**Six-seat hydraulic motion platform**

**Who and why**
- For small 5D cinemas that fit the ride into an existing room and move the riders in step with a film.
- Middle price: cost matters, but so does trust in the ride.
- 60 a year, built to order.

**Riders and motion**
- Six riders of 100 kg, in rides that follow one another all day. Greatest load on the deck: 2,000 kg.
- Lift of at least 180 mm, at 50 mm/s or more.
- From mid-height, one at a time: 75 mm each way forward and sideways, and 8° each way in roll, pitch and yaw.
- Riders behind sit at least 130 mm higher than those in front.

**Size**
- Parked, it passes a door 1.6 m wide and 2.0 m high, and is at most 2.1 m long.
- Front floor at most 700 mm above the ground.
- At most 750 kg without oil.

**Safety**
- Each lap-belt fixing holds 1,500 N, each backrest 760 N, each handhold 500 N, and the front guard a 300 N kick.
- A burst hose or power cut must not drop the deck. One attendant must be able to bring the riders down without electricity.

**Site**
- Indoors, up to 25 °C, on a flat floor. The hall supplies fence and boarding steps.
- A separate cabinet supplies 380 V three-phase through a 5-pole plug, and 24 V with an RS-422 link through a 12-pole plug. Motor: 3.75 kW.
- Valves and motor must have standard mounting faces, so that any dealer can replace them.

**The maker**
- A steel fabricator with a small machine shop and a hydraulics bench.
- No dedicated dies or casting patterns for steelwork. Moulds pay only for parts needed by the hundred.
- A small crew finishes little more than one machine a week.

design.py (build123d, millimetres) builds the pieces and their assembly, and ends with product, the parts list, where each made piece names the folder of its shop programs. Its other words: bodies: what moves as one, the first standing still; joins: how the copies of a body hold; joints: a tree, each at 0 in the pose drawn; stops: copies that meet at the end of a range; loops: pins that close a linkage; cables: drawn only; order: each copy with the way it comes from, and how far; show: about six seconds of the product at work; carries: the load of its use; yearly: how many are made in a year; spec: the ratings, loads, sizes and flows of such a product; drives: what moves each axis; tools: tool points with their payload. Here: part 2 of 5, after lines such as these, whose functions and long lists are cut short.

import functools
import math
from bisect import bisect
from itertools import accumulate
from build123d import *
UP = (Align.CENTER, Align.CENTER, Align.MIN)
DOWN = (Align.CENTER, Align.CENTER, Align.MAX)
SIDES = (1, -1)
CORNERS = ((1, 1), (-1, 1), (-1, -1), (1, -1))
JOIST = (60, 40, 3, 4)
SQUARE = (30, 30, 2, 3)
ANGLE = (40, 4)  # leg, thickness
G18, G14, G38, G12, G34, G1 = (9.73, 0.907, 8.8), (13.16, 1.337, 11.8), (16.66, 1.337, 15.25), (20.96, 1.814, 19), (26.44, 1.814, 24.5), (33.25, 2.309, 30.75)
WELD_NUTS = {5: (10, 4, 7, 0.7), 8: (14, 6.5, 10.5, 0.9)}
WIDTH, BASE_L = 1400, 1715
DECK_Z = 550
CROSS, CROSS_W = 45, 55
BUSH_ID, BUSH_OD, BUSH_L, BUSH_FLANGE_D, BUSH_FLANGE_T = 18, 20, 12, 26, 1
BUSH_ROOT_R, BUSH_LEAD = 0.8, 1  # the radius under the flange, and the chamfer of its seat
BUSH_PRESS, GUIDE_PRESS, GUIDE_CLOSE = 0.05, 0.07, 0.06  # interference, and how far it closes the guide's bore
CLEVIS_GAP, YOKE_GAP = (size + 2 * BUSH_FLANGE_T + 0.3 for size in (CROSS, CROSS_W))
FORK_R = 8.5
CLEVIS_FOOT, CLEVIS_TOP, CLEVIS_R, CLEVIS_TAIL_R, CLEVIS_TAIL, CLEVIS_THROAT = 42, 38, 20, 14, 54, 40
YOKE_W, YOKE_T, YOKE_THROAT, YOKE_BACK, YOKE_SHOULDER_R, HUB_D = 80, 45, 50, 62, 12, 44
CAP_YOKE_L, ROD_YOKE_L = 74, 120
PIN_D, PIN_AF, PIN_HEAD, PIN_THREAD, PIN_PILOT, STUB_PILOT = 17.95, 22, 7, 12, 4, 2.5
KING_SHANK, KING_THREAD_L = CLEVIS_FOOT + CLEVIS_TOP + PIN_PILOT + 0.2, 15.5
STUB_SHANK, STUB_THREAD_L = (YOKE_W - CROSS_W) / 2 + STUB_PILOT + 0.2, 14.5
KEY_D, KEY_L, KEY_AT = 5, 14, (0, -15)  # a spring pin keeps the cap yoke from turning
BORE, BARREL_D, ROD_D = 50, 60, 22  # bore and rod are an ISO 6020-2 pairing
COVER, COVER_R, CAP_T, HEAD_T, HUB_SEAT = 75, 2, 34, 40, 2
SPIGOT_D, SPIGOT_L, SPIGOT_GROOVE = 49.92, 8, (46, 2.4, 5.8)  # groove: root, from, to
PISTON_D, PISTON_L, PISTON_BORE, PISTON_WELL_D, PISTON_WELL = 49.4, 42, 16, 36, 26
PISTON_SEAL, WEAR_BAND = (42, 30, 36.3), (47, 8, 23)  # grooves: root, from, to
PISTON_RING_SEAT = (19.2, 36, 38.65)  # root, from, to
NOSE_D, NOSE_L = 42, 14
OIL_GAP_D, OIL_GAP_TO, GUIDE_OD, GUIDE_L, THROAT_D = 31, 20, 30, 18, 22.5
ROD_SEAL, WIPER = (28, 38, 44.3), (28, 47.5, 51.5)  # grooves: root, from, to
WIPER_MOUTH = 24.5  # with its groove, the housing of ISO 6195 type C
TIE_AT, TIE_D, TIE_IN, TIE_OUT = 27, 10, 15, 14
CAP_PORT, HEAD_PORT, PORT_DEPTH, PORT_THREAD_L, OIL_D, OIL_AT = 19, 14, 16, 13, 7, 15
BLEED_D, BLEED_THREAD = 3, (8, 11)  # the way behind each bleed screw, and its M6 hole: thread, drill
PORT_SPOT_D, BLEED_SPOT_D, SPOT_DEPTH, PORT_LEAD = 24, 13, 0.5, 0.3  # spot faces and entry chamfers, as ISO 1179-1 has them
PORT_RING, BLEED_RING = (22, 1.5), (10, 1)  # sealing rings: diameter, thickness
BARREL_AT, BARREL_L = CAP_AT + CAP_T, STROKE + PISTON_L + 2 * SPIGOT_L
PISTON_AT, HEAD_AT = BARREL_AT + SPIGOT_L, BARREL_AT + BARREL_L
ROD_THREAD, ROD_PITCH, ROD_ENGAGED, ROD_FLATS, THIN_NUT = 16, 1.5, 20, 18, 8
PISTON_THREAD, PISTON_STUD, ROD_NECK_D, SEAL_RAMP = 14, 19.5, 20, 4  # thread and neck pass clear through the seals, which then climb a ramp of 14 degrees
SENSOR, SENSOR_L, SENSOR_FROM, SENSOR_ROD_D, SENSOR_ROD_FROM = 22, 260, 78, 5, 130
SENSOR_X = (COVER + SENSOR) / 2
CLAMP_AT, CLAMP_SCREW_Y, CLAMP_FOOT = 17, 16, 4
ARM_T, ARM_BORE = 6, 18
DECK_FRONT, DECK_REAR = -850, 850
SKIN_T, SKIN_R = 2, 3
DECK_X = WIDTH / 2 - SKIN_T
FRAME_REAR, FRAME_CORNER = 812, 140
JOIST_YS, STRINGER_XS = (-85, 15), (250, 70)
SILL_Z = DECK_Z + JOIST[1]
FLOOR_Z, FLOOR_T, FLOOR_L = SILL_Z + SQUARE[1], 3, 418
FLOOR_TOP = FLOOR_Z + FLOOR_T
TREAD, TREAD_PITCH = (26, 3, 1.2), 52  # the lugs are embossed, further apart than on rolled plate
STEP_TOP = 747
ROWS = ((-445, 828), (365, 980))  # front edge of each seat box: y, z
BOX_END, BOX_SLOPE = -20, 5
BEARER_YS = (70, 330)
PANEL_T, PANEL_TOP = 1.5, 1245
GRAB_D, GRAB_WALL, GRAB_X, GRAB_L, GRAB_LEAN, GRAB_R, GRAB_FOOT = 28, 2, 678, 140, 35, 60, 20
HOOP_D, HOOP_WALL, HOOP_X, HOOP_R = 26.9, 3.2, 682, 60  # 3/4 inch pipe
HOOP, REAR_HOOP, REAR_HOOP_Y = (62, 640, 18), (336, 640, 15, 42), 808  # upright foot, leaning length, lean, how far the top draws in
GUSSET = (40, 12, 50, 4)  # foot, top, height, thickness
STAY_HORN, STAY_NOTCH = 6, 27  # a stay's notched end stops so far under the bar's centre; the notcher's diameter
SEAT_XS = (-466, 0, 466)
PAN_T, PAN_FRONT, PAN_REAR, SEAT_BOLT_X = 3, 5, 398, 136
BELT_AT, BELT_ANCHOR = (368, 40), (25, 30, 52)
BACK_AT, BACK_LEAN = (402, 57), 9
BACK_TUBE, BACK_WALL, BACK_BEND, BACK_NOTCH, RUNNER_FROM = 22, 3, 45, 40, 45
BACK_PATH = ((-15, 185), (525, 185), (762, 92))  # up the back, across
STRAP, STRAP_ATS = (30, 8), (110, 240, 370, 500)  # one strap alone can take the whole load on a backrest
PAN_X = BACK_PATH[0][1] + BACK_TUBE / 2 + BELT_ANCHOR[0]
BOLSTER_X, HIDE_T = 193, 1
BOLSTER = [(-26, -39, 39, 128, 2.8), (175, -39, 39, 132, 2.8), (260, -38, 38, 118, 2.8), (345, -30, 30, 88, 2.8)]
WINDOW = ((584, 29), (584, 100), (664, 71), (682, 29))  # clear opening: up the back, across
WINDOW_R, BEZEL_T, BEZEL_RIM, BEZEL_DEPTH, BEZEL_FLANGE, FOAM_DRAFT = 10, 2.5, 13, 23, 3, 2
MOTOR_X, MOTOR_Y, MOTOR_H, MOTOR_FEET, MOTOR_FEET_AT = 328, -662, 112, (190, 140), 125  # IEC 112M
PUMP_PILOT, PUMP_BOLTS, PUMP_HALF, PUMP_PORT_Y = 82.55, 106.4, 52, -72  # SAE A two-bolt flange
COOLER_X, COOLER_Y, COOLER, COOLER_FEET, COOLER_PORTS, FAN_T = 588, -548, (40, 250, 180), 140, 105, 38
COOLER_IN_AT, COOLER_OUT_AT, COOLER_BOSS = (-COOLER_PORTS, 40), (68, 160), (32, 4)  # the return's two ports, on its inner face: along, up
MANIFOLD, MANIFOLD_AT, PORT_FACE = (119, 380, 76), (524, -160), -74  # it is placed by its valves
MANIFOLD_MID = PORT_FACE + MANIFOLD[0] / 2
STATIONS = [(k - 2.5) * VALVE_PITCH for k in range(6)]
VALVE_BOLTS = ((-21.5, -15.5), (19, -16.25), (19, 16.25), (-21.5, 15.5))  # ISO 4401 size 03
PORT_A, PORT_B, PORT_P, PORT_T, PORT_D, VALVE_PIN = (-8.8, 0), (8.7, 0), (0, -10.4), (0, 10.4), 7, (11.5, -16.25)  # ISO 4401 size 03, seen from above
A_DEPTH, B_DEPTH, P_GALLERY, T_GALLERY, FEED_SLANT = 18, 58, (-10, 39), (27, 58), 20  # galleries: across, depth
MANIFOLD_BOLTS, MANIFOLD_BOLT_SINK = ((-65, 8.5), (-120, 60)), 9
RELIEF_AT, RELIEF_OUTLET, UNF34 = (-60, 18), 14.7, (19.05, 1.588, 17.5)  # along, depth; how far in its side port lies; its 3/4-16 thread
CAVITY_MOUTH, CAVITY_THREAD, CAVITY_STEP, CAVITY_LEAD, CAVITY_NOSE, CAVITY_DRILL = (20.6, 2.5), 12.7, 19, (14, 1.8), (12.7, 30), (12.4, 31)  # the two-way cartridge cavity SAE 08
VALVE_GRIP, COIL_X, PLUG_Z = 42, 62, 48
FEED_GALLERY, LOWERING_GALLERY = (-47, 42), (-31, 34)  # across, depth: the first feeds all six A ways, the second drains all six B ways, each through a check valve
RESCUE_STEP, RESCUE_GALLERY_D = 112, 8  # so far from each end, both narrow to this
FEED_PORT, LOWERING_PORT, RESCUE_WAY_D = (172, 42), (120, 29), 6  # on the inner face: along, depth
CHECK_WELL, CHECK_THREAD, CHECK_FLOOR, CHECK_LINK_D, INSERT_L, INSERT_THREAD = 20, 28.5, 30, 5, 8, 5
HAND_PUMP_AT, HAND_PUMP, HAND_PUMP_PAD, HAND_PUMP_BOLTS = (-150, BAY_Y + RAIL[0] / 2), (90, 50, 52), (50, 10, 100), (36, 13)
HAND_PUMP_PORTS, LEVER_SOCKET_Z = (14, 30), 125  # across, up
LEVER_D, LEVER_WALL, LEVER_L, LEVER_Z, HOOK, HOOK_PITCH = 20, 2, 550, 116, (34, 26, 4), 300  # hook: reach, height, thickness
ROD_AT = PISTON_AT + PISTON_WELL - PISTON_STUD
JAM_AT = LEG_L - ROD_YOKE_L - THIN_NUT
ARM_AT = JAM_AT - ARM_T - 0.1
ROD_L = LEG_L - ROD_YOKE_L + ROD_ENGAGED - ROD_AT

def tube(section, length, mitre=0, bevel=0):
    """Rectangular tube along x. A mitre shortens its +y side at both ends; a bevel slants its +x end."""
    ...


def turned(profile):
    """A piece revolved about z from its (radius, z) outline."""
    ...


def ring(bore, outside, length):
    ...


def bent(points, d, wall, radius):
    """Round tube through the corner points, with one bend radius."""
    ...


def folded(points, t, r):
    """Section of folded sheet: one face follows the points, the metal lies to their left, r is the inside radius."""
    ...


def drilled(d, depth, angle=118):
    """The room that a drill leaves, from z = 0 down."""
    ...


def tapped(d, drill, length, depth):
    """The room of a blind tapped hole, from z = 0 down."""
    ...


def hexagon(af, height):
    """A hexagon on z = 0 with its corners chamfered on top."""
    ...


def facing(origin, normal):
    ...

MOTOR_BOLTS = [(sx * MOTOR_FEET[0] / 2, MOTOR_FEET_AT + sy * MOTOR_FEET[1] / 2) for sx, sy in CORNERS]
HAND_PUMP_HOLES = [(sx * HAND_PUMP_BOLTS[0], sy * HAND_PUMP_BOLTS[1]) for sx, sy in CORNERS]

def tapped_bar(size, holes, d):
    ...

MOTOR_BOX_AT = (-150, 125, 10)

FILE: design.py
def make_motor():
    """Bought 3.75 kW four-pole pump motor with a hollow shaft; y runs from its flange toward the fan."""
    with BuildPart() as part:
        with Locations(Rot(-90, 0, 0)):
            add(turned([(0, 0), (72, 0), (72, 12), (80, 18), (100, 30), (100, 40), (94, 40), (94, 212), (108, 212), (108, 274), (100, 292), (84, 302), (0, 302)]))
        with BuildSketch(Plane.XZ.offset(-42)):
            with PolarLocations(99, 27, -27, 243):
                Rectangle(18, 4)
        extrude(amount=-166)
        with BuildSketch(Plane.XZ.offset(-302)):
            with PolarLocations(52, 16):
                SlotOverall(44, 8)
        extrude(amount=4, mode=Mode.SUBTRACT)
        for s in SIDES:
            with Locations((s * 85, MOTOR_FEET_AT, -MOTOR_H)):
                Box(56, 172, 14, align=UP)
            with Locations((s * 55, MOTOR_FEET_AT, -MOTOR_H + 6)):
                Box(16, 160, 36, align=UP)
        with Locations(MOTOR_BOX_AT):
            Box(64, 100, 100)
            with Locations((45, 0, 0)):
                Box(36, 70, 70)
            with Locations(Pos(0, 50, -20) * Rot(-90, 0, 0)):
                Cylinder(13, 18, align=UP)
            with Locations(Pos(-32, 0, 0) * Rot(0, -90, 0)):  # the terminal box's lid and its screws
                Box(104, 104, 4, align=UP)
                with GridLocations(84, 84, 2, 2):
                    Cylinder(4.5, 7, align=UP)
        with Locations(*[Rot(0, angle, 0) * Pos(0, 224, 106) for angle in (-120, -50, 50, 120)]):  # the cowl's screws
            Cylinder(5, 5, align=UP)
        with Locations(Rot(0, -35, 0) * Pos(0, MOTOR_FEET_AT, 90)):  # rating plate
            Box(44, 90, 20, align=UP)
        with BuildSketch(Plane.XZ.offset(-20)):  # the ears and bolts of the end shield
            with PolarLocations(92, 4, 45):
                Circle(11)
        extrude(amount=-20)
        with BuildSketch(Plane.XZ.offset(-14)):
            with PolarLocations(92, 4, 45):
                RegularPolygon(6.5, 6, major_radius=False)
        extrude(amount=-6)
        with Locations((0, MOTOR_FEET_AT, 90)):
            Cylinder(14, 20, align=UP)
        with Locations((0, MOTOR_FEET_AT, 110)):
            Cylinder(4, 16, align=DOWN, mode=Mode.SUBTRACT)
        with Locations(*[(x, y, -MOTOR_H) for x, y in MOTOR_BOLTS]):
            Cylinder(6, 14, align=UP, mode=Mode.SUBTRACT)
        with BuildSketch(Plane.XZ):
            Circle(PUMP_PILOT / 2)
        extrude(amount=-7, mode=Mode.SUBTRACT)
        with BuildSketch(Plane.XZ):
            Circle(19.05 / 2)
            with Locations((0, 9)):
                Rectangle(4.8, 6)
        extrude(amount=-48, mode=Mode.SUBTRACT)
        with BuildSketch(Plane.XZ):
            with GridLocations(PUMP_BOLTS, 0, 2, 1):
                Circle(5)
        extrude(amount=-22, mode=Mode.SUBTRACT)
    return part.part


def make_eye_bolt():
    """DIN 580 M8."""
    with BuildPart() as part:
        Cylinder(10, 6, align=UP)
        Cylinder(4, 13, align=DOWN)
        with Locations((0, 0, 20)):
            Torus(14, 4, rotation=(0, 90, 0))
    return part.part


PUMP_FLANGE_T, PUMP_DRAIN_Z, PUMP_TOP = 12, 85, 128


def make_pump():
    """Bought pressure-compensated vane pump; its keyed shaft points to +y."""
    with BuildPart() as part:
        with BuildSketch(Plane.XZ):
            Circle(48)
            SlotOverall(PUMP_BOLTS + 26, 26)
        extrude(amount=PUMP_FLANGE_T)
        with BuildSketch(Plane.XZ):
            Circle(36)
        extrude(amount=50)
        with BuildSketch(Plane.XZ.offset(48)):
            RectangleRounded(2 * PUMP_HALF, 112, 14)
        extrude(amount=64)
        with BuildSketch(Plane.XZ.offset(112)):
            Circle(44)
        extrude(amount=14)
        with BuildSketch(Plane.XZ.offset(126)):
            with PolarLocations(35, 4, 45):
                Circle(5)
            Circle(24)
        extrude(amount=3)
        with BuildSketch(Plane.XY.offset(50)):
            with Locations((0, PUMP_PORT_Y)):
                RectangleRounded(58, 48, 8)
        extrude(amount=PUMP_TOP - 50)
        chamfer(part.faces().sort_by(Axis.Z)[-1].edges(), 6)
        with Locations(Pos(PUMP_HALF, -96, 20) * Rot(0, 90, 0)):  # the boss of its flow screw
            Cylinder(14, 6, align=UP)
            add(hexagon(17, 13))
        with BuildSketch(Plane.XZ):
            Circle(PUMP_PILOT / 2 - 0.03)
        extrude(amount=-6)
        with BuildSketch(Plane.XZ):
            Circle(19.05 / 2 - 0.02)
            with Locations((0, 9)):
                Rectangle(4.76, 5.4)
        extrude(amount=-44)
        with BuildSketch(Plane.XZ):
            with GridLocations(PUMP_BOLTS, 0, 2, 1):
                Circle(5.5)
        extrude(amount=PUMP_FLANGE_T, mode=Mode.SUBTRACT)
        for at, thread in PUMP_PORTS:
            with Locations(at):
                Cylinder(thread[0] / 2, 16, align=DOWN, mode=Mode.SUBTRACT)
    return part.part


PUMP_PORTS = [(Plane((-PUMP_HALF, PUMP_PORT_Y, 0), (0, 0, 1), (-1, 0, 0)).location, G1),
              (Plane((PUMP_HALF, PUMP_PORT_Y, -10), (0, 1, -0.45), (1, 0, 0)).location, G12),
              (Plane((29, PUMP_PORT_Y, PUMP_DRAIN_Z), (0, 0, 1), (1, 0, 0)).location, G38)]
COOLER_INLETS = [Pos(0, s * COOLER_PORTS, COOLER[2]) for s in (-1, 1)]
COOLER_RETURNS = [Plane((-COOLER[0] / 2 - COOLER_BOSS[1], *at), (0, 1, 0), (-1, 0, 0)).location for at in (COOLER_IN_AT, COOLER_OUT_AT)]
FAN_Z, FAN_D = 90, 150
FAN_LEAD = Pos(40, 98, 60) * Rot(-90, 0, 0)  # the grommet of the fan's cord


def make_cooler():
    """Bought air-blast oil cooler with a 150 mm fan on its +x face. The case drain's circuit has its ports on top, the return's on the -x face."""
    with BuildPart() as part:
        Box(*COOLER, align=UP)
        Box(COOLER[0], 2 * COOLER_FEET + 22, 3, align=UP)
        with Locations(*[(0, s * (COOLER[1] / 2 - 12), 22 + 10 * k) for s in SIDES for k in range(14)]):
            with Locations((COOLER[0] / 2, 0, 0)):
                Box(8, 24, 4, mode=Mode.SUBTRACT)
        with Locations(*[(-COOLER[0] / 2, 0, 22 + 10 * k) for k in range(14)]):
            Box(8, COOLER[1] - 50, 4, mode=Mode.SUBTRACT)
        with BuildSketch(Plane.YZ.offset(COOLER[0] / 2)):
            with Locations((0, FAN_Z)):
                RectangleRounded(184, 170, 40)
                Circle(FAN_D / 2, mode=Mode.SUBTRACT)
        extrude(amount=FAN_T)
        with Locations(*[Pos(COOLER[0] / 2, sy * 98, FAN_Z + sz * 70) * Rot(0, 90, 0) for sy, sz in CORNERS]):  # the shroud's screws
            Cylinder(3.5, 2.5, align=UP)
        with Locations((0, 0, COOLER[2])):  # rating plate, and the screws beside it
            Box(26, 110, 1, align=UP)
            with GridLocations(0, 140, 1, 2):
                Cylinder(3.5, 2.5, align=UP)
        with Locations(FAN_LEAD):
            Cylinder(6, 8, align=DOWN)
        with Locations(*[(0, s * COOLER_FEET) for s in SIDES]):
            Cylinder(4.5, 3, align=UP, mode=Mode.SUBTRACT)
        with Locations(*COOLER_INLETS):
            Cylinder(G38[0] / 2, 16, align=DOWN, mode=Mode.SUBTRACT)
        with Locations(*COOLER_RETURNS):
            Cylinder(COOLER_BOSS[0] / 2, 2 * COOLER_BOSS[1], align=DOWN)
            Cylinder(G12[0] / 2, 16, align=DOWN, mode=Mode.SUBTRACT)
    return part.part


def make_fan():
    with BuildPart() as part:
        Cylinder(36, FAN_T - 4, align=UP)
        with PolarLocations(52, 5):
            with Locations((0, 0, 17)):
                Box(40, 42, 2, rotation=(35, 0, 0))
    return part.part


def make_fan_guard():
    with BuildPart() as part:
        with BuildSketch():
            for radius in range(FAN_D // 2 + 4, 14, -9):
                Circle(radius + 1)
                Circle(radius - 1, mode=Mode.SUBTRACT)
            Circle(7)
            Rectangle(170, 4)
            for angle in (60, 120):
                Rectangle(FAN_D + 8, 2, rotation=angle)
            with GridLocations(170, 0, 2, 1):
                Circle(5)
        extrude(amount=2.5)
        with GridLocations(170, 0, 2, 1):  # its two screws
            Cylinder(3.5, 4.5, align=UP)
    return part.part


def inward(y, depth):
    """A place on the manifold's inner face."""
    return facing((PORT_FACE, y, -depth), (-1, 0, 0))


def upward(x, y):
    """A place on its underside."""
    return facing((x, y, -MANIFOLD[2]), (0, 0, -1))


def gallery_ends(gallery):
    """Front, rear."""
    return [Plane((gallery[0], s * MANIFOLD[1] / 2, -gallery[1]), (-s, 0, 0), (0, s, 0)).location for s in (-1, 1)]


FEED_WELLS, LOWERING_WELLS = [Pos(FEED_GALLERY[0], y) for y in STATIONS], [upward(LOWERING_GALLERY[0], y) for y in STATIONS]
RESCUE_ENDS = [*gallery_ends(FEED_GALLERY), *gallery_ends(LOWERING_GALLERY)]
RELIEF_LINKS = [Pos(P_GALLERY[0], RELIEF_AT[0]), upward(PORT_FACE + RELIEF_OUTLET, RELIEF_AT[0]), inward(RELIEF_AT[0], T_GALLERY[1])]  # P to the cavity's nose; its side port, down and across to T
PLUG_THREAD, PLUG_DRILL, PLUG_SINK = {G14: 11, G18: 9}, 15, 0.5
RELIEF_CAVITY = [(CAVITY_MOUTH[0] / 2, 0), (CAVITY_MOUTH[0] / 2 - CAVITY_MOUTH[1] * math.tan(math.radians(15)), -CAVITY_MOUTH[1]), (UNF34[0] / 2, -CAVITY_MOUTH[1]), (UNF34[0] / 2, -CAVITY_THREAD), (UNF34[2] / 2, -CAVITY_THREAD),
                 (UNF34[2] / 2, -CAVITY_STEP), (CAVITY_LEAD[0] / 2, -CAVITY_STEP), (CAVITY_NOSE[0] / 2, -CAVITY_STEP - CAVITY_LEAD[1]), (CAVITY_NOSE[0] / 2, -CAVITY_NOSE[1])]


def manifold_holes():
    """Each hole as (place, drill, its point, depth, thread, thread length); z = 0 is the valve face."""
    _, length, h = MANIFOLD
    plain = lambda place, d, depth, start=0: (place * Pos(0, 0, -start), d, 118, depth - start, None, 0)  # a long way is stepped: it starts on the floor of a wider hole
    plugged = lambda place, size, depth=PLUG_DRILL: (place, size[2], 118, depth, size, PLUG_THREAD[size])
    holes = [(mouth, G12[2], 118, *rest) for mouth in gallery_ends(P_GALLERY) + gallery_ends(T_GALLERY) for rest in ((22, G12, 15), (length / 2, None, 0))]
    holes += [hole for mouth in RESCUE_ENDS for hole in (plugged(mouth, G14, CHECK_WELL), plain(mouth, G14[2], RESCUE_STEP), plain(mouth, RESCUE_GALLERY_D, length / 2, RESCUE_STEP))]
    for at, gallery in ((FEED_PORT, FEED_GALLERY), (LOWERING_PORT, LOWERING_GALLERY)):
        holes += [(inward(*at), G14[2], 118, 15, G14, 13), plain(inward(*at), RESCUE_WAY_D, gallery[0] - PORT_FACE + 1)]
    for wells, reach in ((FEED_WELLS, FEED_GALLERY[1]), (LOWERING_WELLS, h - LOWERING_GALLERY[1])):
        holes += [hole for well in wells for hole in (plugged(well, G14, CHECK_WELL), (well, G18[2], 118, CHECK_FLOOR, G18, CHECK_THREAD), plain(well, CHECK_LINK_D, reach))]
    holes += [plain(inward(*RELIEF_AT), *CAVITY_DRILL), plain(inward(*RELIEF_AT), G18[2], P_GALLERY[0] - PORT_FACE), plugged(RELIEF_LINKS[0], G18, P_GALLERY[1]),
              plugged(RELIEF_LINKS[1], G18), plain(RELIEF_LINKS[1], PORT_D, h - RELIEF_AT[1]), plugged(RELIEF_LINKS[2], G14), plain(RELIEF_LINKS[2], 9, T_GALLERY[0] - PORT_FACE, PLUG_DRILL)]
    for y in STATIONS:
        for (x, _), depth in ((PORT_A, A_DEPTH), (PORT_B, B_DEPTH)):
            holes += [(inward(y, depth), G38[2], 118, PORT_DEPTH, G38, PORT_THREAD_L), plain(inward(y, depth), PORT_D, x - PORT_FACE + 1, PORT_DEPTH), plain(Pos(x, y), PORT_D, depth)]
        holes += [plain(Pos(0, y + port[1]) * Rot(0, -math.copysign(FEED_SLANT, x), 0), PORT_D, depth + 3 * (x > 0)) for port, (x, depth) in ((PORT_P, P_GALLERY), (PORT_T, T_GALLERY))]
        holes += [*((Pos(x, y + dy), 4.2, 118, 14, (5, 0.8), 10) for x, dy in VALVE_BOLTS), plain(Pos(VALVE_PIN[0], y + VALVE_PIN[1]), 4, 4)]
    return holes + [(Pos(x, y), *rest, None, 0) for x in MANIFOLD_BOLTS[0] for y in MANIFOLD_BOLTS[1] for rest in ((9, 118, h + 1), (14, 180, MANIFOLD_BOLT_SINK))]


def make_manifold():
    """Pressure, return and the two rescue galleries run its length, between milled ends on which their fittings seal."""
    with BuildPart() as part:
        with Locations((MANIFOLD_MID, 0)):
            Box(*MANIFOLD, align=DOWN)
        with Locations(inward(*RELIEF_AT)):
            add(turned([(0, 0), *RELIEF_CAVITY, (0, -CAVITY_NOSE[1])]), mode=Mode.SUBTRACT)
        add([place * tapped(thread[0], drill, length, depth) if thread else place * Pos(0, 0, 2) * drilled(drill, depth + 2, point) for place, drill, point, depth, thread, length in manifold_holes()], mode=Mode.SUBTRACT)
    return part.part


def flush_plug(size, key):
    """Bought hexagon socket plug, DIN 906; its face is z = 0, and its taper isn't drawn"""
    with BuildPart() as part:
        Cylinder(size[0] / 2, PLUG_THREAD[size] - 1, align=DOWN)
        with BuildSketch():
            RegularPolygon(key / 2, 6, major_radius=False)
        extrude(amount=-5, mode=Mode.SUBTRACT)
    return part.part


def make_gallery_plug():
    return flush_plug(G14, 7)


def make_link_plug():
    return flush_plug(G18, 5)


def make_check_insert():
    """Bought G1/8 screw-in check valve, drawn shut; z = 0 is its head, and its cone seals on the floor of its well"""
    slope, r = math.tan(math.radians(31)), G18[2] / 2
    with BuildPart() as part:
        add(turned([(0, 0), (G18[0] / 2, 0), (G18[0] / 2, -INSERT_THREAD), (r - 0.1, -INSERT_THREAD), (r - 0.1, -INSERT_L - 0.1 * slope),
                    (CHECK_LINK_D / 2, -INSERT_L - (r - CHECK_LINK_D / 2) * slope), (CHECK_LINK_D / 2, 2 - INSERT_L), (0, 2 - INSERT_L)]))
        with BuildSketch():
            RegularPolygon(2, 6, major_radius=False)
        extrude(amount=-3, mode=Mode.SUBTRACT)
    return part.part


def make_valve():
    """Bought 4/3 closed-centre proportional valve, ISO 4401 size 03, with its locating pin."""
    with BuildPart() as part:
        Box(66, 46, 50, align=UP)
        chamfer(part.edges().filter_by(Axis.X).group_by(Axis.Z)[-1], 2)
        for s in SIDES:
            with Locations(Pos(0, 0, 25) * Rot(0, s * 90, 0)):
                add(turned([(0, 33), (22, 33), (22, 88), (19, 91), (15, 91), (15, 102), (12, 105), (4, 105), (4, 103), (0, 103)]))
            with Locations((s * COIL_X, 0, PLUG_Z)):
                Box(30, 30, 12, align=DOWN)
        with Locations(*[(x, y, 50) for x, y in VALVE_BOLTS]):
            CounterBoreHole(2.75, 4.75, 50 - VALVE_GRIP)
        with Locations(VALVE_PIN):
            Cylinder(1.5, 3, align=DOWN)
        with Locations(PORT_A, PORT_B, PORT_P, PORT_T):
            Cylinder(PORT_D / 2, 18, align=UP, mode=Mode.SUBTRACT)
    return part.part


PLUG_SIDE, PLUG_GLAND = 28, (14, 18)  # the gland's length and height
PLUG_EXIT = Pos(PLUG_SIDE / 2 + PLUG_GLAND[0], 0, PLUG_GLAND[1]) * Rot(0, 90, 0)


def make_coil_plug():
    """EN 175301-803 form A, with lamp and centre screw; the lead leaves along +x, toward the valve's middle."""
    with BuildPart() as part:
        Box(PLUG_SIDE, PLUG_SIDE, 32, align=UP)
        fillet(part.edges().filter_by(Axis.Z), 4)
        Cylinder(3, 34, align=UP)
        with Locations(PLUG_EXIT * Pos(0, 0, -PLUG_GLAND[0])):
            add(hexagon(17, 8))
            Cylinder(6, PLUG_GLAND[0], align=UP)
    return part.part


RELIEF_THREAD, HEAD_RING, NOSE_RING, NOSE_GROOVE = 11, (16.4, 2.2), (9.5, 1.8), (9.7, -22.5, -25)  # rings: bore, cord; groove: root, from, to


def make_relief_valve():
    """Bought SAE 08 cartridge, drawn shut: pressure stands on its nose, and leaves by the holes in its waist. One ring seals the nose in its reamed bore, one the head"""
    nose, neck, r = CAVITY_NOSE[0] / 2 - 0.04, CAVITY_MOUTH[1] + 0.1, UNF34[0] / 2
    with BuildPart() as part:
        add(turned([(0, -19), (3.5, -19), (3.5, -28), (nose - 0.5, -28), (nose, -27.5), *grooved(nose, NOSE_GROOVE)[::-1], (nose, -RELIEF_THREAD), (r, -RELIEF_THREAD), (r, -neck), (HEAD_RING[0] / 2, -neck), (HEAD_RING[0] / 2, 0),
                    (9, 0), (9, 30), (4, 30), (4, 38), (0, 38)]))
        add(hexagon(22, 12))
        with Locations(*[Pos(0, 0, -RELIEF_OUTLET) * Rot(90, turn, 0) for turn in (0, 90)]):
            Hole(2, 10)
    return part.part


GAUGE_AT = (0, 26, 36)


def make_gauge_cock():
    """Bought needle cock, G1/2 to G1/4; z points away from the manifold, y up."""
    with BuildPart() as part:
        Cylinder(G12[0] / 2, 12, align=DOWN)
        add(hexagon(27, 8))
        with Locations((0, 6, GAUGE_AT[2])):
            Box(22, 40, 28)
        add(turned([(0, 8), (8, 8), (8, 64), (3, 64), (3, 76), (17, 76), (17, 84), (0, 84)]))
        with Locations((0, 0, 80)):
            with PolarLocations(19, 6):
                Cylinder(5, 8, mode=Mode.SUBTRACT)
        with Locations(Pos(GAUGE_AT) * Rot(-90, 0, 0)):
            Cylinder(G14[0] / 2, 14, align=DOWN, mode=Mode.SUBTRACT)
    return part.part


DIAL_Z = 54


def make_gauge():
    """Bought 63 mm gauge, G1/4 below; it faces +x."""
    with BuildPart() as part:
        Cylinder(G14[0] / 2, 11, align=DOWN)
        Box(14, 14, 24, align=UP)
        with Locations(Pos(0, 0, DIAL_Z) * Rot(0, 90, 0)):
            add(turned([(0, -12), (31, -12), (31, 10), (34, 11), (34, 16), (31, 18), (28, 18), (28, 15), (29, 15), (29, 14), (0, 14)]))
    return part.part


def make_gauge_dial():
    with BuildPart() as part:
        Cylinder(29, 1, align=UP)
        with Locations((0, 0, 1)):
            with PolarLocations(23, 11, 45, 297):
                Box(6, 0.8, 0.6, mode=Mode.SUBTRACT)
            with Locations(Rot(0, 0, -45) * Pos(8, 0)):
                Box(28, 1.5, 1, align=UP)
    return part.part


HAND_PUMP_OUT, HAND_PUMP_IN = (facing((s * HAND_PUMP_PORTS[0], -HAND_PUMP[1] / 2, HAND_PUMP_PORTS[1]), (0, -1, 0)) for s in SIDES)
HAND_PUMP_SIDE = Plane((HAND_PUMP[0] / 2, 0, HAND_PUMP_PORTS[1]), (0, 1, 0), (1, 0, 0)).location  # a second mouth of its inlet
LOWERING_INLET = facing((-20, 0, 22), (-1, 0, 0))


def make_hand_pump():
    """Bought double-acting hand pump; its lever goes into the socket from +y, from outside the base"""
    with BuildPart() as part:
        Box(*HAND_PUMP, align=UP)
        fillet(part.edges().filter_by(Axis.Z), 3)
        add(turned([(0, 0), (24, 0), (24, LEVER_SOCKET_Z - 42), (22, LEVER_SOCKET_Z - 40), (10, LEVER_SOCKET_Z - 40), (10, LEVER_SOCKET_Z), (0, LEVER_SOCKET_Z)]))
        with Locations((0, -26, LEVER_SOCKET_Z - 52)):  # the lug and the link on which the socket rocks
            Box(16, 24, 16)
        with BuildSketch(Plane.YZ):
            with Locations((-34, LEVER_SOCKET_Z - 26)):
                SlotCenterToCenter(52, 16, rotation=90)
        extrude(amount=11, both=True)
        with Locations(Pos(0, HAND_PUMP[1] / 2, LEVER_SOCKET_Z) * Rot(-90, 0, 0)):
            Cylinder(14, 60, align=DOWN)
            Cylinder(LEVER_D / 2 + 0.2, 50, align=DOWN, mode=Mode.SUBTRACT)
        with Locations(*HAND_PUMP_HOLES):
            Hole(4.5)
        with Locations(HAND_PUMP_OUT, HAND_PUMP_IN, HAND_PUMP_SIDE):
            Cylinder(G14[0] / 2, 14, align=DOWN, mode=Mode.SUBTRACT)
    return part.part


def make_pump_lever():  # it comes with the pump
    with BuildPart() as part:
        add(ring(LEVER_D - 2 * LEVER_WALL, LEVER_D, LEVER_L))
        with Locations((0, 0, LEVER_L + 2)):
            Cylinder(LEVER_D / 2 + 3, 105, align=DOWN)
        fillet(part.edges().sort_by(Axis.Z)[-1], 4)
    return part.part


def make_lowering_valve():
    """Bought angle needle valve: its G1/4 outlet points to -z, its inlet to -x, its knob to +x"""
    with BuildPart() as part:
        Cylinder(G14[0] / 2, 12, align=DOWN)
        add(hexagon(19, 10))
        with Locations(LOWERING_INLET):
            Box(24, 24, 32, align=DOWN)
            with Locations(Rot(180, 0, 0)):
                add(turned([(0, 32), (8, 32), (8, 42), (3, 42), (3, 50), (18, 50), (18, 60), (16, 62), (0, 62)]))
                with Locations((0, 0, 56)):
                    with PolarLocations(20, 6):
                        Cylinder(5, 12, mode=Mode.SUBTRACT)
            Cylinder(G14[0] / 2, 14, align=DOWN, mode=Mode.SUBTRACT)
    return part.part


# ---------------------------------------------------------------- universal joints

def make_clevis():
    """The fixed yoke: y points toward the leg, the king pin stands along z."""
    flank = math.asin((CLEVIS_R - CLEVIS_TAIL_R) / CLEVIS_TAIL)
    nose, tail = ((r * math.cos(flank), y - r * math.sin(flank)) for r, y in ((CLEVIS_R, 0), (CLEVIS_TAIL_R, -CLEVIS_TAIL)))
    with BuildPart() as part:
        with BuildSketch(Plane.XY.offset(-CLEVIS_FOOT)):
            with BuildLine():
                ThreePointArc(nose, (0, CLEVIS_R), (-nose[0], nose[1]))
                ThreePointArc(tail, (0, -CLEVIS_TAIL - CLEVIS_TAIL_R), (-tail[0], tail[1]))
                for s in SIDES:
                    Line((s * nose[0], nose[1]), (s * tail[0], tail[1]))
            make_face()
        extrude(amount=CLEVIS_FOOT + CLEVIS_TOP, dir=(0, 0, 1))
        with BuildSketch(Plane.YZ):
            RectangleRounded(2 * CLEVIS_THROAT, CLEVIS_GAP, FORK_R)
        extrude(amount=CLEVIS_R + 1, both=True, mode=Mode.SUBTRACT)
        Hole(BUSH_ID / 2)
        with Locations((0, -CLEVIS_TAIL)):
            Hole(6.5)
    return part.part


def yoke(length):
    """The moving yoke: its pins lie along x, its hub along z."""
    with BuildPart() as part:
        with BuildSketch(Plane.YZ):
            Circle(YOKE_T / 2)
            Rectangle(YOKE_T, YOKE_BACK, align=(Align.CENTER, Align.MIN))
        extrude(amount=YOKE_W / 2, both=True)
        fillet(part.edges().filter_by(Axis.Y).group_by(Axis.Z)[-1], YOKE_SHOULDER_R)
        with BuildSketch(Plane.XZ):
            RectangleRounded(YOKE_GAP, 2 * YOKE_THROAT, FORK_R)
        extrude(amount=YOKE_T, both=True, mode=Mode.SUBTRACT)
        with Locations((0, 0, YOKE_BACK)):
            Cylinder(HUB_D / 2, length - YOKE_BACK, align=UP)
        with Locations(*[facing((s * YOKE_GAP / 2, 0, 0), (-s, 0, 0)) for s in SIDES]):
            CounterSinkHole(BUSH_OD / 2, BUSH_OD / 2 + BUSH_LEAD, YOKE_W - YOKE_GAP, 90)
    return part.part


CAP_SCREW_SEAT, CAP_SCREW_WELL, ROD_YOKE_THREAD = YOKE_THROAT + 12, 20, (28, 34)


def make_cap_yoke():
    with BuildPart() as part:
        add(yoke(CAP_YOKE_L))
        with Locations(Pos(0, 0, YOKE_THROAT) * Rot(180, 0, 0)):
            CounterBoreHole(6.5, CAP_SCREW_WELL / 2, CAP_SCREW_SEAT - YOKE_THROAT, CAP_YOKE_L - YOKE_THROAT)
        with Locations((*KEY_AT, CAP_YOKE_L)):
            add(drilled(KEY_D, KEY_L / 2 + 0.5), mode=Mode.SUBTRACT)
    return part.part


def make_rod_yoke():
    with BuildPart() as part:
        add(yoke(ROD_YOKE_L))
        with Locations((0, 0, ROD_YOKE_L)):
            add(tapped(ROD_THREAD, ROD_THREAD - ROD_PITCH, *ROD_YOKE_THREAD), mode=Mode.SUBTRACT)
    return part.part


def make_cross():
    """Turns on the king pin in two bushes, and carries the yoke's two trunnions, each in a pilot."""
    with BuildPart() as part:
        Box(CROSS_W, CROSS, CROSS)
        Hole(BUSH_OD / 2)
        chamfer(part.edges().filter_by(GeomType.CIRCLE), BUSH_LEAD)
        with Locations(*[facing((s * CROSS_W / 2, 0, 0), (s, 0, 0)) for s in SIDES]):
            CounterBoreHole(PIN_THREAD / 2, BUSH_ID / 2, STUB_PILOT, CROSS_W / 2)
    return part.part


def make_bush():
    """Bought PTFE-lined flange bush, as supplied: pressed in, its bore closes to 18.00, 0.05 over the pin. z = 0 is the flange's back."""
    bore, outside = (BUSH_ID + BUSH_PRESS) / 2, (BUSH_OD + BUSH_PRESS) / 2
    with BuildPart() as part:
        add(turned([(bore, BUSH_FLANGE_T), (BUSH_FLANGE_D / 2, BUSH_FLANGE_T), (BUSH_FLANGE_D / 2, 0), (outside, 0), (outside, BUSH_FLANGE_T - BUSH_L + 0.6), (BUSH_OD / 2 - 0.4, BUSH_FLANGE_T - BUSH_L), (bore, BUSH_FLANGE_T - BUSH_L)]))
        fillet(part.edges().filter_by(GeomType.CIRCLE).sort_by(SortBy.RADIUS)[:-2].sort_by(Axis.Z)[-2], BUSH_ROOT_R)
    return part.part


PIN_RELIEF = (9.6, 2.15)


def pin_profile(shank, thread):
    """From the tip of the M12 thread to the underside of the head, at z = 0."""
    tip, r = -shank - thread, PIN_THREAD / 2
    return [(r - 1.2, tip), (r, tip + 1.2), (r, -shank - PIN_RELIEF[1]), (PIN_RELIEF[0] / 2, -shank - PIN_RELIEF[1]), (PIN_RELIEF[0] / 2, -shank), (PIN_D / 2 - 0.3, -shank), (PIN_D / 2, 0.3 - shank), (PIN_D / 2, 0)]


def shoulder_pin(shank, thread):
    with BuildPart() as part:
        add(turned([(0, -shank - thread), *pin_profile(shank, thread), (0, 0)]))
        add(hexagon(PIN_AF, PIN_HEAD))
    return part.part


def make_king_pin():
    return shoulder_pin(KING_SHANK, KING_THREAD_L)


def make_trunnion():
    return shoulder_pin(STUB_SHANK, STUB_THREAD_L)


# ---------------------------------------------------------------- cylinders

TIES = [(sx * TIE_AT, sy * TIE_AT) for sx, sy in CORNERS]
CAP_THREAD, TIE_THREAD, CLAMP_THREAD = (21, 26), (18, 23), (8, 11)  # thread, drill


def spigot():
    """Centres the barrel and carries its O-ring: from the cover's face at z = 0 to its end."""
    root, near, far = SPIGOT_GROOVE
    return [(SPIGOT_D / 2, 0), (SPIGOT_D / 2, near), (root / 2, near), (root / 2, far), (SPIGOT_D / 2, far), (SPIGOT_D / 2, SPIGOT_L - 0.8), (SPIGOT_D / 2 - 0.8, SPIGOT_L)]


def spot_face(d, thread):
    """The room of a port's spot face and entry chamfer; z = 0 is the face on which its ring seals."""
    return turned([(0, SPOT_DEPTH), (d / 2, SPOT_DEPTH), (d / 2, 0), (thread / 2 + PORT_LEAD, 0), (thread / 2, -PORT_LEAD), (0, -PORT_LEAD)])


PORT_SEAT = COVER / 2 - SPOT_DEPTH


def cover(t, port):
    """A square cover from z = 0 to t, with its G3/8 port on +y, the sensor clamp's two M4 threads on +x and its bleed screw's on -x."""
    with BuildPart() as part:
        Box(COVER, COVER, t, align=UP)
        fillet(part.edges().filter_by(Axis.Z), COVER_R)
        with Locations(facing((0, PORT_SEAT, port), (0, 1, 0))):
            add(spot_face(PORT_SPOT_D, G38[0]), mode=Mode.SUBTRACT)
            add(tapped(G38[0], G38[2], PORT_THREAD_L, PORT_DEPTH), mode=Mode.SUBTRACT)
            add(drilled(OIL_D, PORT_SEAT - OIL_AT + 2), mode=Mode.SUBTRACT)
        with Locations(*[facing((COVER / 2, s * CLAMP_SCREW_Y, CLAMP_AT), (1, 0, 0)) for s in SIDES]):
            add(tapped(4, 3.3, *CLAMP_THREAD), mode=Mode.SUBTRACT)
        with Locations(facing((-PORT_SEAT, 0, port), (-1, 0, 0))):
            add(spot_face(BLEED_SPOT_D, 6), mode=Mode.SUBTRACT)
            add(tapped(6, 5, *BLEED_THREAD), mode=Mode.SUBTRACT)
            add(drilled(BLEED_D, PORT_SEAT - OIL_AT + 1), mode=Mode.SUBTRACT)
    return part.part


def make_cap_cover():
    with BuildPart() as part:
        add(cover(CAP_T, CAP_PORT))
        add(turned([(0, CAP_T), *((r, CAP_T + z) for r, z in spigot()), (0, CAP_T + SPIGOT_L)]))
        Cylinder(HUB_D / 2 + 0.05, HUB_SEAT, align=UP, mode=Mode.SUBTRACT)
        with Locations(Pos(0, 0, HUB_SEAT) * Rot(180, 0, 0)):
            add(tapped(12, 10.2, *CAP_THREAD), mode=Mode.SUBTRACT)
        with Locations(Pos(*KEY_AT, HUB_SEAT) * Rot(180, 0, 0)):
            add(drilled(KEY_D, KEY_L / 2 + 0.5), mode=Mode.SUBTRACT)
        with Locations(*[(x, y, CAP_T) for x, y in TIES]):
            add(tapped(TIE_D, 8.5, *TIE_THREAD), mode=Mode.SUBTRACT)
        with Locations((0, OIL_AT, CAP_T + SPIGOT_L)):
            add(drilled(OIL_D, CAP_T + SPIGOT_L - CAP_PORT), mode=Mode.SUBTRACT)
        with Locations((-OIL_AT, 0, CAP_T + SPIGOT_L)):
            add(drilled(BLEED_D + 1, CAP_T + SPIGOT_L - CAP_PORT + 2), mode=Mode.SUBTRACT)
    return part.part


def grooved(r, groove):
    root, near, far = groove
    return [(r, near), (root / 2, near), (root / 2, far), (r, far)]


HEAD_BORE = [(OIL_GAP_D / 2, -SPIGOT_L), (OIL_GAP_D / 2, OIL_GAP_TO - 1), (GUIDE_OD / 2, OIL_GAP_TO), (GUIDE_OD / 2, OIL_GAP_TO + GUIDE_L),
             *grooved(THROAT_D / 2, ROD_SEAL)[1:], *grooved(THROAT_D / 2, WIPER)[:3], (WIPER_MOUTH / 2, WIPER[2]), (WIPER_MOUTH / 2, HEAD_T + NOSE_L)]


def make_head_cover():
    with BuildPart() as part:
        add(cover(HEAD_T, HEAD_PORT))
        add(turned([(0, 0), *((r, -z) for r, z in spigot()), (0, -SPIGOT_L)]))
        add(turned([(0, HEAD_T), (NOSE_D / 2, HEAD_T), (NOSE_D / 2, HEAD_T + NOSE_L - 1), (NOSE_D / 2 - 1, HEAD_T + NOSE_L), (0, HEAD_T + NOSE_L)]))
        add(turned([(0, -SPIGOT_L), *HEAD_BORE, (0, HEAD_T + NOSE_L)]), mode=Mode.SUBTRACT)
        with Locations(*TIES):
            Hole(5.25)
    return part.part


BARREL_LEAD = (0.8, 2)


def make_barrel():
    r, (wide, long) = BORE / 2, BARREL_LEAD
    return turned([(r + wide, 0), (BARREL_D / 2, 0), (BARREL_D / 2, BARREL_L), (r + wide, BARREL_L), (r, BARREL_L - long), (r, long)])


TIE_L = TIE_IN + BARREL_L + HEAD_T + TIE_OUT


def make_tie_rod():
    with BuildPart() as part:
        Cylinder(TIE_D / 2, TIE_L, align=UP)
    return part.part


def make_piston():
    r, bore = PISTON_D / 2, PISTON_BORE / 2
    return turned([(PISTON_WELL_D / 2, 0), (r - 0.5, 0), (r, 0.5), *grooved(r, WEAR_BAND), *grooved(r, PISTON_SEAL), (r, PISTON_L - 0.5), (r - 0.5, PISTON_L),
                   (bore + 0.5, PISTON_L), (bore, PISTON_L - 0.5), *grooved(bore, PISTON_RING_SEAT)[::-1], (bore, PISTON_WELL), (PISTON_WELL_D / 2, PISTON_WELL)])

ROD_FIT_D, ROD_SEAT_D, ARM_SEAT_D = ROD_D - 0.08, PISTON_BORE - 0.04, ARM_BORE - 0.08  # the chrome brings the rod up to 22 f7
ROD_NUT_L, ROD_SHOULDER = PISTON_STUD + 2, PISTON_AT + PISTON_L - ROD_AT
ROD_NECK, ROD_COLLAR, ROD_FLAT_L = ARM_AT - 0.1 - ROD_AT, JAM_AT - ROD_AT, 8
ROD_SEAT_FROM, ROD_RUN_TO = ROD_NUT_L + 1 + SEAL_RAMP, ROD_NECK - ROD_FLAT_L - 1 - SEAL_RAMP


def make_piston_rod():
    """Its spanner flats lie on a neck that is smaller than the lips of rod seal and wiper."""
    r, m, stud, neck = ROD_FIT_D / 2, ROD_THREAD / 2, PISTON_THREAD / 2, ROD_NECK_D / 2
    with BuildPart() as part:
        add(turned([(0, 0), (stud - 1, 0), (stud, 1), (stud, ROD_SEAT_FROM - SEAL_RAMP), (ROD_SEAT_D / 2, ROD_SEAT_FROM), (ROD_SEAT_D / 2, ROD_SHOULDER), (r, ROD_SHOULDER), (r, ROD_RUN_TO), (neck, ROD_RUN_TO + SEAL_RAMP), (neck, ROD_NECK),
                    (ARM_SEAT_D / 2, ROD_NECK), (ARM_SEAT_D / 2, ROD_COLLAR), (m - 1.1, ROD_COLLAR), (m - 1.1, ROD_COLLAR + 2.65), (m, ROD_COLLAR + 2.65), (m, ROD_L - 1), (m - 1, ROD_L), (0, ROD_L)]))
        with Locations(*[(0, s * (ROD_FLATS / 2 + 5), ROD_NECK) for s in SIDES]):
            Box(ROD_D, 10, ROD_FLAT_L, align=DOWN, mode=Mode.SUBTRACT)
    return part.part


def make_rod_guide():  # bought bronze bush, as supplied: pressed in, its bore closes to 22.02, 0.06 over the rod
    return ring(ROD_D + 0.02 + GUIDE_CLOSE, GUIDE_OD + GUIDE_PRESS, GUIDE_L)


def make_bleed_screw():
    """Bought M6 hexagon screw plug; its sealing ring stands on z = 0."""
    with BuildPart() as part:
        Cylinder(BLEED_RING[0] / 2, BLEED_RING[1], align=UP)
        with Locations((0, 0, BLEED_RING[1])):
            add(hex_bolt(6, BLEED_RING[1] + BLEED_THREAD[0] - 2))
    return part.part


def make_wear_band():
    with BuildPart() as part:
        add(ring(WEAR_BAND[0], BORE - 0.06, WEAR_BAND[2] - WEAR_BAND[1] - 0.3))
        Box(BORE, 2, BORE, align=(Align.MIN, Align.CENTER, Align.CENTER), mode=Mode.SUBTRACT)
    return part.part


def lip_seal(seat, lip, length):
    """A polyurethane seal that stands on the diameter seat; its lip is drawn into the face that it wipes."""
    heel = (lip + (seat - lip) * 0.22) / 2
    return turned([(seat / 2, 0), (heel, 0), (lip / 2, length / 2), (heel, length), (seat / 2, length)])


def make_piston_seal():
    return lip_seal(PISTON_SEAL[0], BORE + 1.2, 5.6)


def make_rod_seal():
    return lip_seal(ROD_SEAL[0], ROD_D - 1.2, 5.6)


def make_wiper():  # its inner lip lies in the groove, its scraping lip stands free in the mouth
    seat, lip, heel = WIPER[0] / 2, ROD_D / 2 - 0.4, ROD_D / 2 + 0.35
    return turned([(seat, 0), (heel, 0), (lip, 1.2), (heel, 2.6), (heel, 3.6), (lip, 6), (heel, 6), (heel + 0.7, 3.6), (seat, 3.6)])


def o_ring(bore, cord):
    with BuildPart() as part:
        Torus((bore + cord) / 2, cord / 2)
    return part.part


SENSOR_EXIT = Pos(SENSOR / 2 + 10, 0, 50) * Rot(0, 90, 0)


def make_sensor():
    """Bought linear potentiometer; its 175 mm leave 17 at each end of the stroke."""
    with BuildPart() as part:
        Box(SENSOR, SENSOR, SENSOR_L, align=UP)
        chamfer(part.edges().filter_by(Axis.Z), 2)
        with Locations((0, 0, SENSOR_L)):
            Cylinder(SENSOR_ROD_D / 2 + 0.04, SENSOR_L - 40, align=DOWN, mode=Mode.SUBTRACT)
        with Locations(SENSOR_EXIT):
            Cylinder(5, 10, align=DOWN)
    return part.part


def make_sensor_rod():
    with BuildPart() as part:
        Cylinder(SENSOR_ROD_D / 2, ARM_AT + ARM_T + 8 - SENSOR_ROD_FROM, align=UP)
        with Locations((0, 0, ARM_AT - SENSOR_ROD_FROM)):
            Cylinder(5, 8, align=DOWN)
    return part.part


def make_sensor_clamp():
    """The sensor's own saddle; it stands on z = 0."""
    with BuildPart() as part:
        Box(14, 2 * CLAMP_SCREW_Y + 10, CLAMP_FOOT, align=UP)
        Box(14, 2 * CLAMP_SCREW_Y + 10, SENSOR + CLAMP_FOOT, align=UP)
        chamfer(part.edges().filter_by(Axis.X).group_by(Axis.Z)[-1], 1)
        Box(14, SENSOR, SENSOR, align=UP, mode=Mode.SUBTRACT)
        with Locations(*[(0, s * CLAMP_SCREW_Y) for s in SIDES]):
            Hole(2.25)
    return part.part


def make_sensor_arm():  # the rod turns freely in its eye
    with BuildPart() as part:
        with BuildSketch():
            Circle(15)
            with Locations((SENSOR_X / 2, 0)):
                SlotCenterToCenter(SENSOR_X, 18)
            Circle(ARM_BORE / 2, mode=Mode.SUBTRACT)
            with Locations((SENSOR_X, 0)):
                Circle(2.75, mode=Mode.SUBTRACT)
        extrude(amount=ARM_T)
    return part.part


# ---------------------------------------------------------------- deck

MITRE_LOSS = JOIST[0] * math.tan(math.radians(22.5))
FRAME_X = DECK_X - JOIST[0] / 2
BOX_FALL = math.tan(math.radians(BOX_SLOPE))
BOX_TOPS = [Pos(0, y, z) * Rot(-BOX_SLOPE, 0, 0) for y, z in ROWS]
FRONT_BOX = [(BOX_END, STEP_TOP), (BOX_END, ROWS[0][1] - (BOX_END - ROWS[0][0]) * BOX_FALL), ROWS[0], (ROWS[0][0], FLOOR_TOP)]
REAR_BOX = [(DECK_REAR, SILL_Z), (DECK_REAR, ROWS[1][1] - (DECK_REAR - ROWS[1][0]) * BOX_FALL), ROWS[1], (ROWS[1][0], STEP_TOP)]
SEAT_BOLTS = [(x + s * SEAT_BOLT_X, y) for x in SEAT_XS for s in SIDES for y in BEARER_YS]
BEARERS = [top * Pos(0, y, -SKIN_T) for top in BOX_TOPS for y in BEARER_YS]
POST_TOPS = [(bearer * Pos(0, ANGLE[1] / 2, -ANGLE[1])).position for bearer in BEARERS]
STEP_POST_L = STEP_TOP - FLOOR_T - SQUARE[1] - FLOOR_Z
PANEL_POST_L = PANEL_TOP - SQUARE[1] - FLOOR_TOP
STRINGERS = ((DECK_FRONT + JOIST[0], JOIST_YS[0] - JOIST[0] / 2), (JOIST_YS[1] + JOIST[0] / 2, FRAME_REAR - JOIST[0]))


def make_frame_side():
    return tube(JOIST, FRAME_REAR - DECK_FRONT - 2 * FRAME_CORNER - MITRE_LOSS, mitre=22.5)


def make_frame_end():
    return tube(JOIST, 2 * (DECK_X - FRAME_CORNER) - MITRE_LOSS, mitre=22.5)


def make_frame_corner():
    return tube(JOIST, FRAME_CORNER * math.sqrt(2) - MITRE_LOSS, mitre=22.5)


def make_joist():
    return tube(JOIST, 2 * (DECK_X - JOIST[0]))


def make_front_stringer():
    return tube(JOIST, STRINGERS[0][1] - STRINGERS[0][0])


def make_rear_stringer():
    return tube(JOIST, STRINGERS[1][1] - STRINGERS[1][0])


def make_sill():
    return tube(SQUARE, DECK_REAR - SKIN_T - DECK_FRONT)


def make_floor_bar():
    return tube(SQUARE, 2 * (DECK_X - SQUARE[0]))


def make_cross_bar():
    return tube(SQUARE, 2 * DECK_X)


def make_tube_cap():
    """Closes an open end of the square tube, flush with it."""
    with BuildPart() as part:
        with BuildSketch():
            RectangleRounded(*[side - 2 * SQUARE[2] - 0.4 for side in SQUARE[:2]], SQUARE[3] - SQUARE[2])
        extrude(amount=SKIN_T)
    return part.part


def make_step_post():
    return tube(SQUARE, STEP_POST_L)


def make_panel_post():
    return tube(SQUARE, PANEL_POST_L)


def seat_post(k):
    return tube(SQUARE, POST_TOPS[k].Z - SILL_Z, bevel=BOX_SLOPE)


def make_seat_post_a():
    return seat_post(0)


def make_seat_post_b():
    return seat_post(1)


def make_seat_post_c():
    return seat_post(2)


def make_seat_post_d():
    return seat_post(3)


def make_seat_bearer():
    """Angle along x with its corner on the axis, drilled for three seats"""
    leg, t = ANGLE
    with BuildPart() as part:
        with BuildSketch(Plane.YZ):
            Polygon((0, 0), (leg, 0), (leg, t), (t, t), (t, leg), (0, leg), align=None)
        extrude(amount=DECK_X, both=True)
        with Locations(*[(x + s * SEAT_BOLT_X, leg / 2) for x in SEAT_XS for s in SIDES]):
            Hole(4.5)
    return part.part


TREAD_COUNT = (26, 7)
TREADS = [((i - (TREAD_COUNT[0] - 1) / 2) * TREAD_PITCH, (j - (TREAD_COUNT[1] - 1) / 2) * TREAD_PITCH + 8, 45 if (i + j) % 2 else -45) for i in range(TREAD_COUNT[0]) for j in range(TREAD_COUNT[1])]


def make_floor():
    length, width, high = TREAD
    with BuildPart() as lug:
        with BuildSketch():
            Rectangle(length + 2 * high, width + 2 * high)
        extrude(amount=high, taper=45)
    with BuildPart() as part:
        Box(2 * DECK_X, FLOOR_L, FLOOR_T, align=UP)
        for z, mode in ((FLOOR_T, Mode.ADD), (0, Mode.SUBTRACT)):
            with Locations(*[Pos(x, y, z) * Rot(0, 0, angle) for x, y, angle in TREADS]):
                add(lug.part, mode=mode)
    return part.part


def seat_box(profile, top):
    with BuildPart() as part:
        extrude(Plane.YZ * folded(profile, SKIN_T, SKIN_R), amount=DECK_X, both=True)
        with Locations(*[top * Pos(x, y) for x, y in SEAT_BOLTS]):
            Hole(5, SKIN_T + 1)
    return part.part


def make_front_box():
    return seat_box(FRONT_BOX, BOX_TOPS[0])


def make_rear_box():
    slope = math.radians(BOX_SLOPE)
    with BuildPart() as part:
        add(seat_box(REAR_BOX, BOX_TOPS[1]))
        with Locations(*[BOX_TOPS[1] * Pos(s * HOOP_X, (REAR_HOOP_Y - ROWS[1][0]) / math.cos(slope) + SKIN_T / 2 * BOX_FALL) for s in SIDES]):
            Hole(HOOP_D / 2 + 0.2, SKIN_T + 1)
    return part.part


def side_sheet(*corners):
    """One of the three sheets that are butted together along each side of the deck."""
    with BuildPart() as part:
        with BuildSketch() as outline:
            Polygon(*corners, align=None)
            if tops := [v for v in outline.vertices() if v.Y > STEP_TOP + 1]:
                fillet(tops, SKIN_R + SKIN_T)
        extrude(amount=SKIN_T)
    return part.part


def make_skirt():
    return side_sheet((ROWS[0][0], DECK_Z), (BOX_END, DECK_Z), *FRONT_BOX[1:3])


def make_step_skirt():
    return side_sheet((BOX_END, DECK_Z), (ROWS[1][0], DECK_Z), (ROWS[1][0], STEP_TOP), (BOX_END, STEP_TOP))


def make_rear_skirt():
    notch = FRAME_REAR - FRAME_CORNER
    return side_sheet((ROWS[1][0], DECK_Z), (notch, DECK_Z), (notch, SILL_Z), *REAR_BOX[:3])


def make_front_panel():
    with BuildPart() as part:
        with BuildSketch():
            RectangleRounded(WIDTH, PANEL_TOP - FLOOR_Z, 2)
        extrude(amount=PANEL_T)
    return part.part


GRAB_PATH = [(-GRAB_X, 0, GRAB_FOOT), (-GRAB_X, 0, GRAB_L), (GRAB_X, 0, GRAB_L), (GRAB_X, 0, GRAB_FOOT)]


def hoop_path(foot, length, lean, draw_in=0):
    top = (length * math.sin(math.radians(lean)), foot + length * math.cos(math.radians(lean)))
    return [(-HOOP_X, 0, 0), (-HOOP_X, 0, foot), (draw_in - HOOP_X, *top), (HOOP_X - draw_in, *top), (HOOP_X, 0, foot), (HOOP_X, 0, 0)]


def make_grab_rail():
    return bent(GRAB_PATH, GRAB_D, GRAB_WALL, GRAB_R)


def make_rail_foot():  # the bender leaves square ends, so the slanted end is a sawn stub
    with BuildPart() as part:
        with BuildSketch(Plane.XY.offset(GRAB_FOOT)):
            Circle(GRAB_D / 2)
            Circle(GRAB_D / 2 - GRAB_WALL, mode=Mode.SUBTRACT)
        extrude(amount=-2 * GRAB_FOOT)
        split(bisect_by=Plane.XY.rotated((GRAB_LEAN, 0, 0)), keep=Keep.TOP)
    return part.part


def make_hoop():
    """Stands on the step, over its posts, and is welded up the front box's rear wall."""
    return bent(hoop_path(*HOOP), HOOP_D, HOOP_WALL, HOOP_R)


STAY_PATH = [(0, 0, -STAY_HORN), (0, 0, -HOOP[1]), (0, HOOP[0] * math.sin(math.radians(HOOP[2])), -HOOP[1] - HOOP[0] * math.cos(math.radians(HOOP[2])))]


def make_hoop_stay():
    """Props the hoop's bar between two seats, and is bent and welded like the hoop's own legs; the bar's centre is its origin"""
    with BuildPart() as part:
        add(bent(STAY_PATH, HOOP_D, HOOP_WALL, HOOP_R))
        with Locations((0, 0, (STAY_NOTCH - HOOP_D) / 2)):
            Cylinder(STAY_NOTCH / 2, 2 * HOOP_D, rotation=(0, 90, 0), mode=Mode.SUBTRACT)
    return part.part


def make_hoop_gusset():
    foot, top, height, t = GUSSET
    with BuildPart() as part:
        with BuildSketch():
            Polygon((0, 0), (foot, 0), (top, height), (0, height), align=None)
        extrude(amount=t)
    return part.part


def make_rear_hoop():  # its feet run down through the rear box to the sills, and are welded to both
    return bent(hoop_path(*REAR_HOOP), HOOP_D, HOOP_WALL, HOOP_R)


# ---------------------------------------------------------------- seats

BACK = Plane((0, *BACK_AT), (0, math.sin(math.radians(BACK_LEAN)), math.cos(math.radians(BACK_LEAN))), (0, -math.cos(math.radians(BACK_LEAN)), math.sin(math.radians(BACK_LEAN)))).location
BACK_OUTLINE = [*((w, u) for w, u in BACK_PATH), *((w, -u) for w, u in BACK_PATH[::-1])]
BACK_CORNERS = [tuple((BACK * Pos(w, u, -BACK_TUBE / 2)).position) for w, u in BACK_OUTLINE]
RUNNER_Z = PAN_T + BACK_TUBE / 2
RUNNER = [(RUNNER_FROM, RUNNER_Z), (BACK_CORNERS[0][1] - (BACK_CORNERS[0][2] - RUNNER_Z) * math.tan(math.radians(BACK_LEAN)), RUNNER_Z)]
BACK_FRAME = [*((BACK_CORNERS[0][0], *p) for p in RUNNER), *BACK_CORNERS[1:-1], *((BACK_CORNERS[-1][0], *p) for p in RUNNER[::-1])]
PAN_BOLTS = [(s * SEAT_BOLT_X, y) for s in SIDES for y in BEARER_YS]
PAN_WINDOW = (180, 200, 200)  # across, along, middle
STRAP_L = 2 * (BACK_PATH[0][1] - math.sqrt(STRAP[1] * (BACK_TUBE - STRAP[1])))


def make_seat_pan():
    with BuildPart() as part:
        with BuildSketch():
            with Locations((0, (PAN_FRONT + PAN_REAR) / 2)):
                RectangleRounded(2 * PAN_X, PAN_REAR - PAN_FRONT, 10)
            with Locations((0, PAN_WINDOW[2])):
                RectangleRounded(*PAN_WINDOW[:2], 30, mode=Mode.SUBTRACT)
        extrude(amount=PAN_T)
        with Locations(*PAN_BOLTS):
            Hole(WELD_NUTS[8][2] / 2)
    return part.part


BELT_HOLE = [(BELT_AT[1] - PAN_T - BELT_ANCHOR[2] / 2, 0)]


def make_belt_anchor():  # welded to the frame's runner and to the pan, beside a seat bolt
    return tapped_bar((BELT_ANCHOR[1], BELT_ANCHOR[0], BELT_ANCHOR[2]), BELT_HOLE, 10)


def make_back_strap():  # welded between the uprights, flush with their fronts: the back pad lies on four of them
    with BuildPart() as part:
        Box(STRAP_L, *STRAP, align=UP)
    return part.part


def make_back_frame():  # its two ends run forward along the pan, under the bolsters
    return bent(BACK_FRAME, BACK_TUBE, BACK_WALL, BACK_BEND)


def window(grow, side):
    """Outline of one head opening, grown by that much."""
    with BuildSketch(mode=Mode.PRIVATE) as sketch:
        Polygon(*[(w, side * u) for w, u in WINDOW][::-side], align=None)
        fillet(sketch.vertices(), WINDOW_R)
        if grow:
            offset(amount=grow)
    return sketch.sketch


def window_room(side, lining=0):
    """What a bezel takes out of the upholstery, and the cover that is tucked in round it out of the foam."""
    with BuildPart() as part:
        extrude(window(BEZEL_T + lining, side), amount=BEZEL_DEPTH + 1, taper=-FOAM_DRAFT)
        extrude(Pos(0, 0, BEZEL_DEPTH - lining) * window(BEZEL_RIM + 0.5 + lining, side), amount=25, taper=-FOAM_DRAFT)
    return part.part


def frame_groove():
    """The channels in the back foam that hold the frame and its straps; they are open where the frame leaves the foam."""
    with BuildPart() as part:
        with BuildSketch():
            with BuildLine():
                FilletPolyline(*BACK_OUTLINE, radius=BACK_BEND)
                offset(amount=BACK_TUBE / 2 + 0.6)
            make_face()
        extrude(amount=BACK_TUBE, dir=(0, 0, 1), taper=1)
        with BuildSketch(Plane.XY.offset(BACK_TUBE - 2)):
            with Locations(*[(0, s * BACK_PATH[0][1]) for s in SIDES]):
                Rectangle(2 * BACK_NOTCH, BACK_TUBE + 1.5)
        extrude(amount=BACK_TUBE, taper=-FOAM_DRAFT)
        with BuildSketch():
            with Locations(*[(w, 0) for w in STRAP_ATS]):
                Rectangle(STRAP[0] + 1, 2 * BACK_PATH[0][1])
        extrude(amount=STRAP[1], taper=FOAM_DRAFT)
    return part.part


def bolt_pockets():
    with BuildPart() as part:
        with Locations(*[(y, x) for x, y in PAN_BOLTS]):
            Cone(12, 10, 13, align=UP)
    return part.part


def runner_groove():
    """The channel under a bolster, wide enough for the frame on either side of the seat."""
    with BuildPart() as part:
        with BuildSketch():
            with Locations((RUNNER_FROM - 6, 0)):
                Rectangle(BOLSTER[-1][0] - RUNNER_FROM + 12, 2 * (BOLSTER_X - BACK_PATH[0][1]) + BACK_TUBE + 2, align=(Align.MIN, Align.CENTER))
        extrude(amount=BACK_TUBE + 0.5, taper=FOAM_DRAFT)
    return part.part
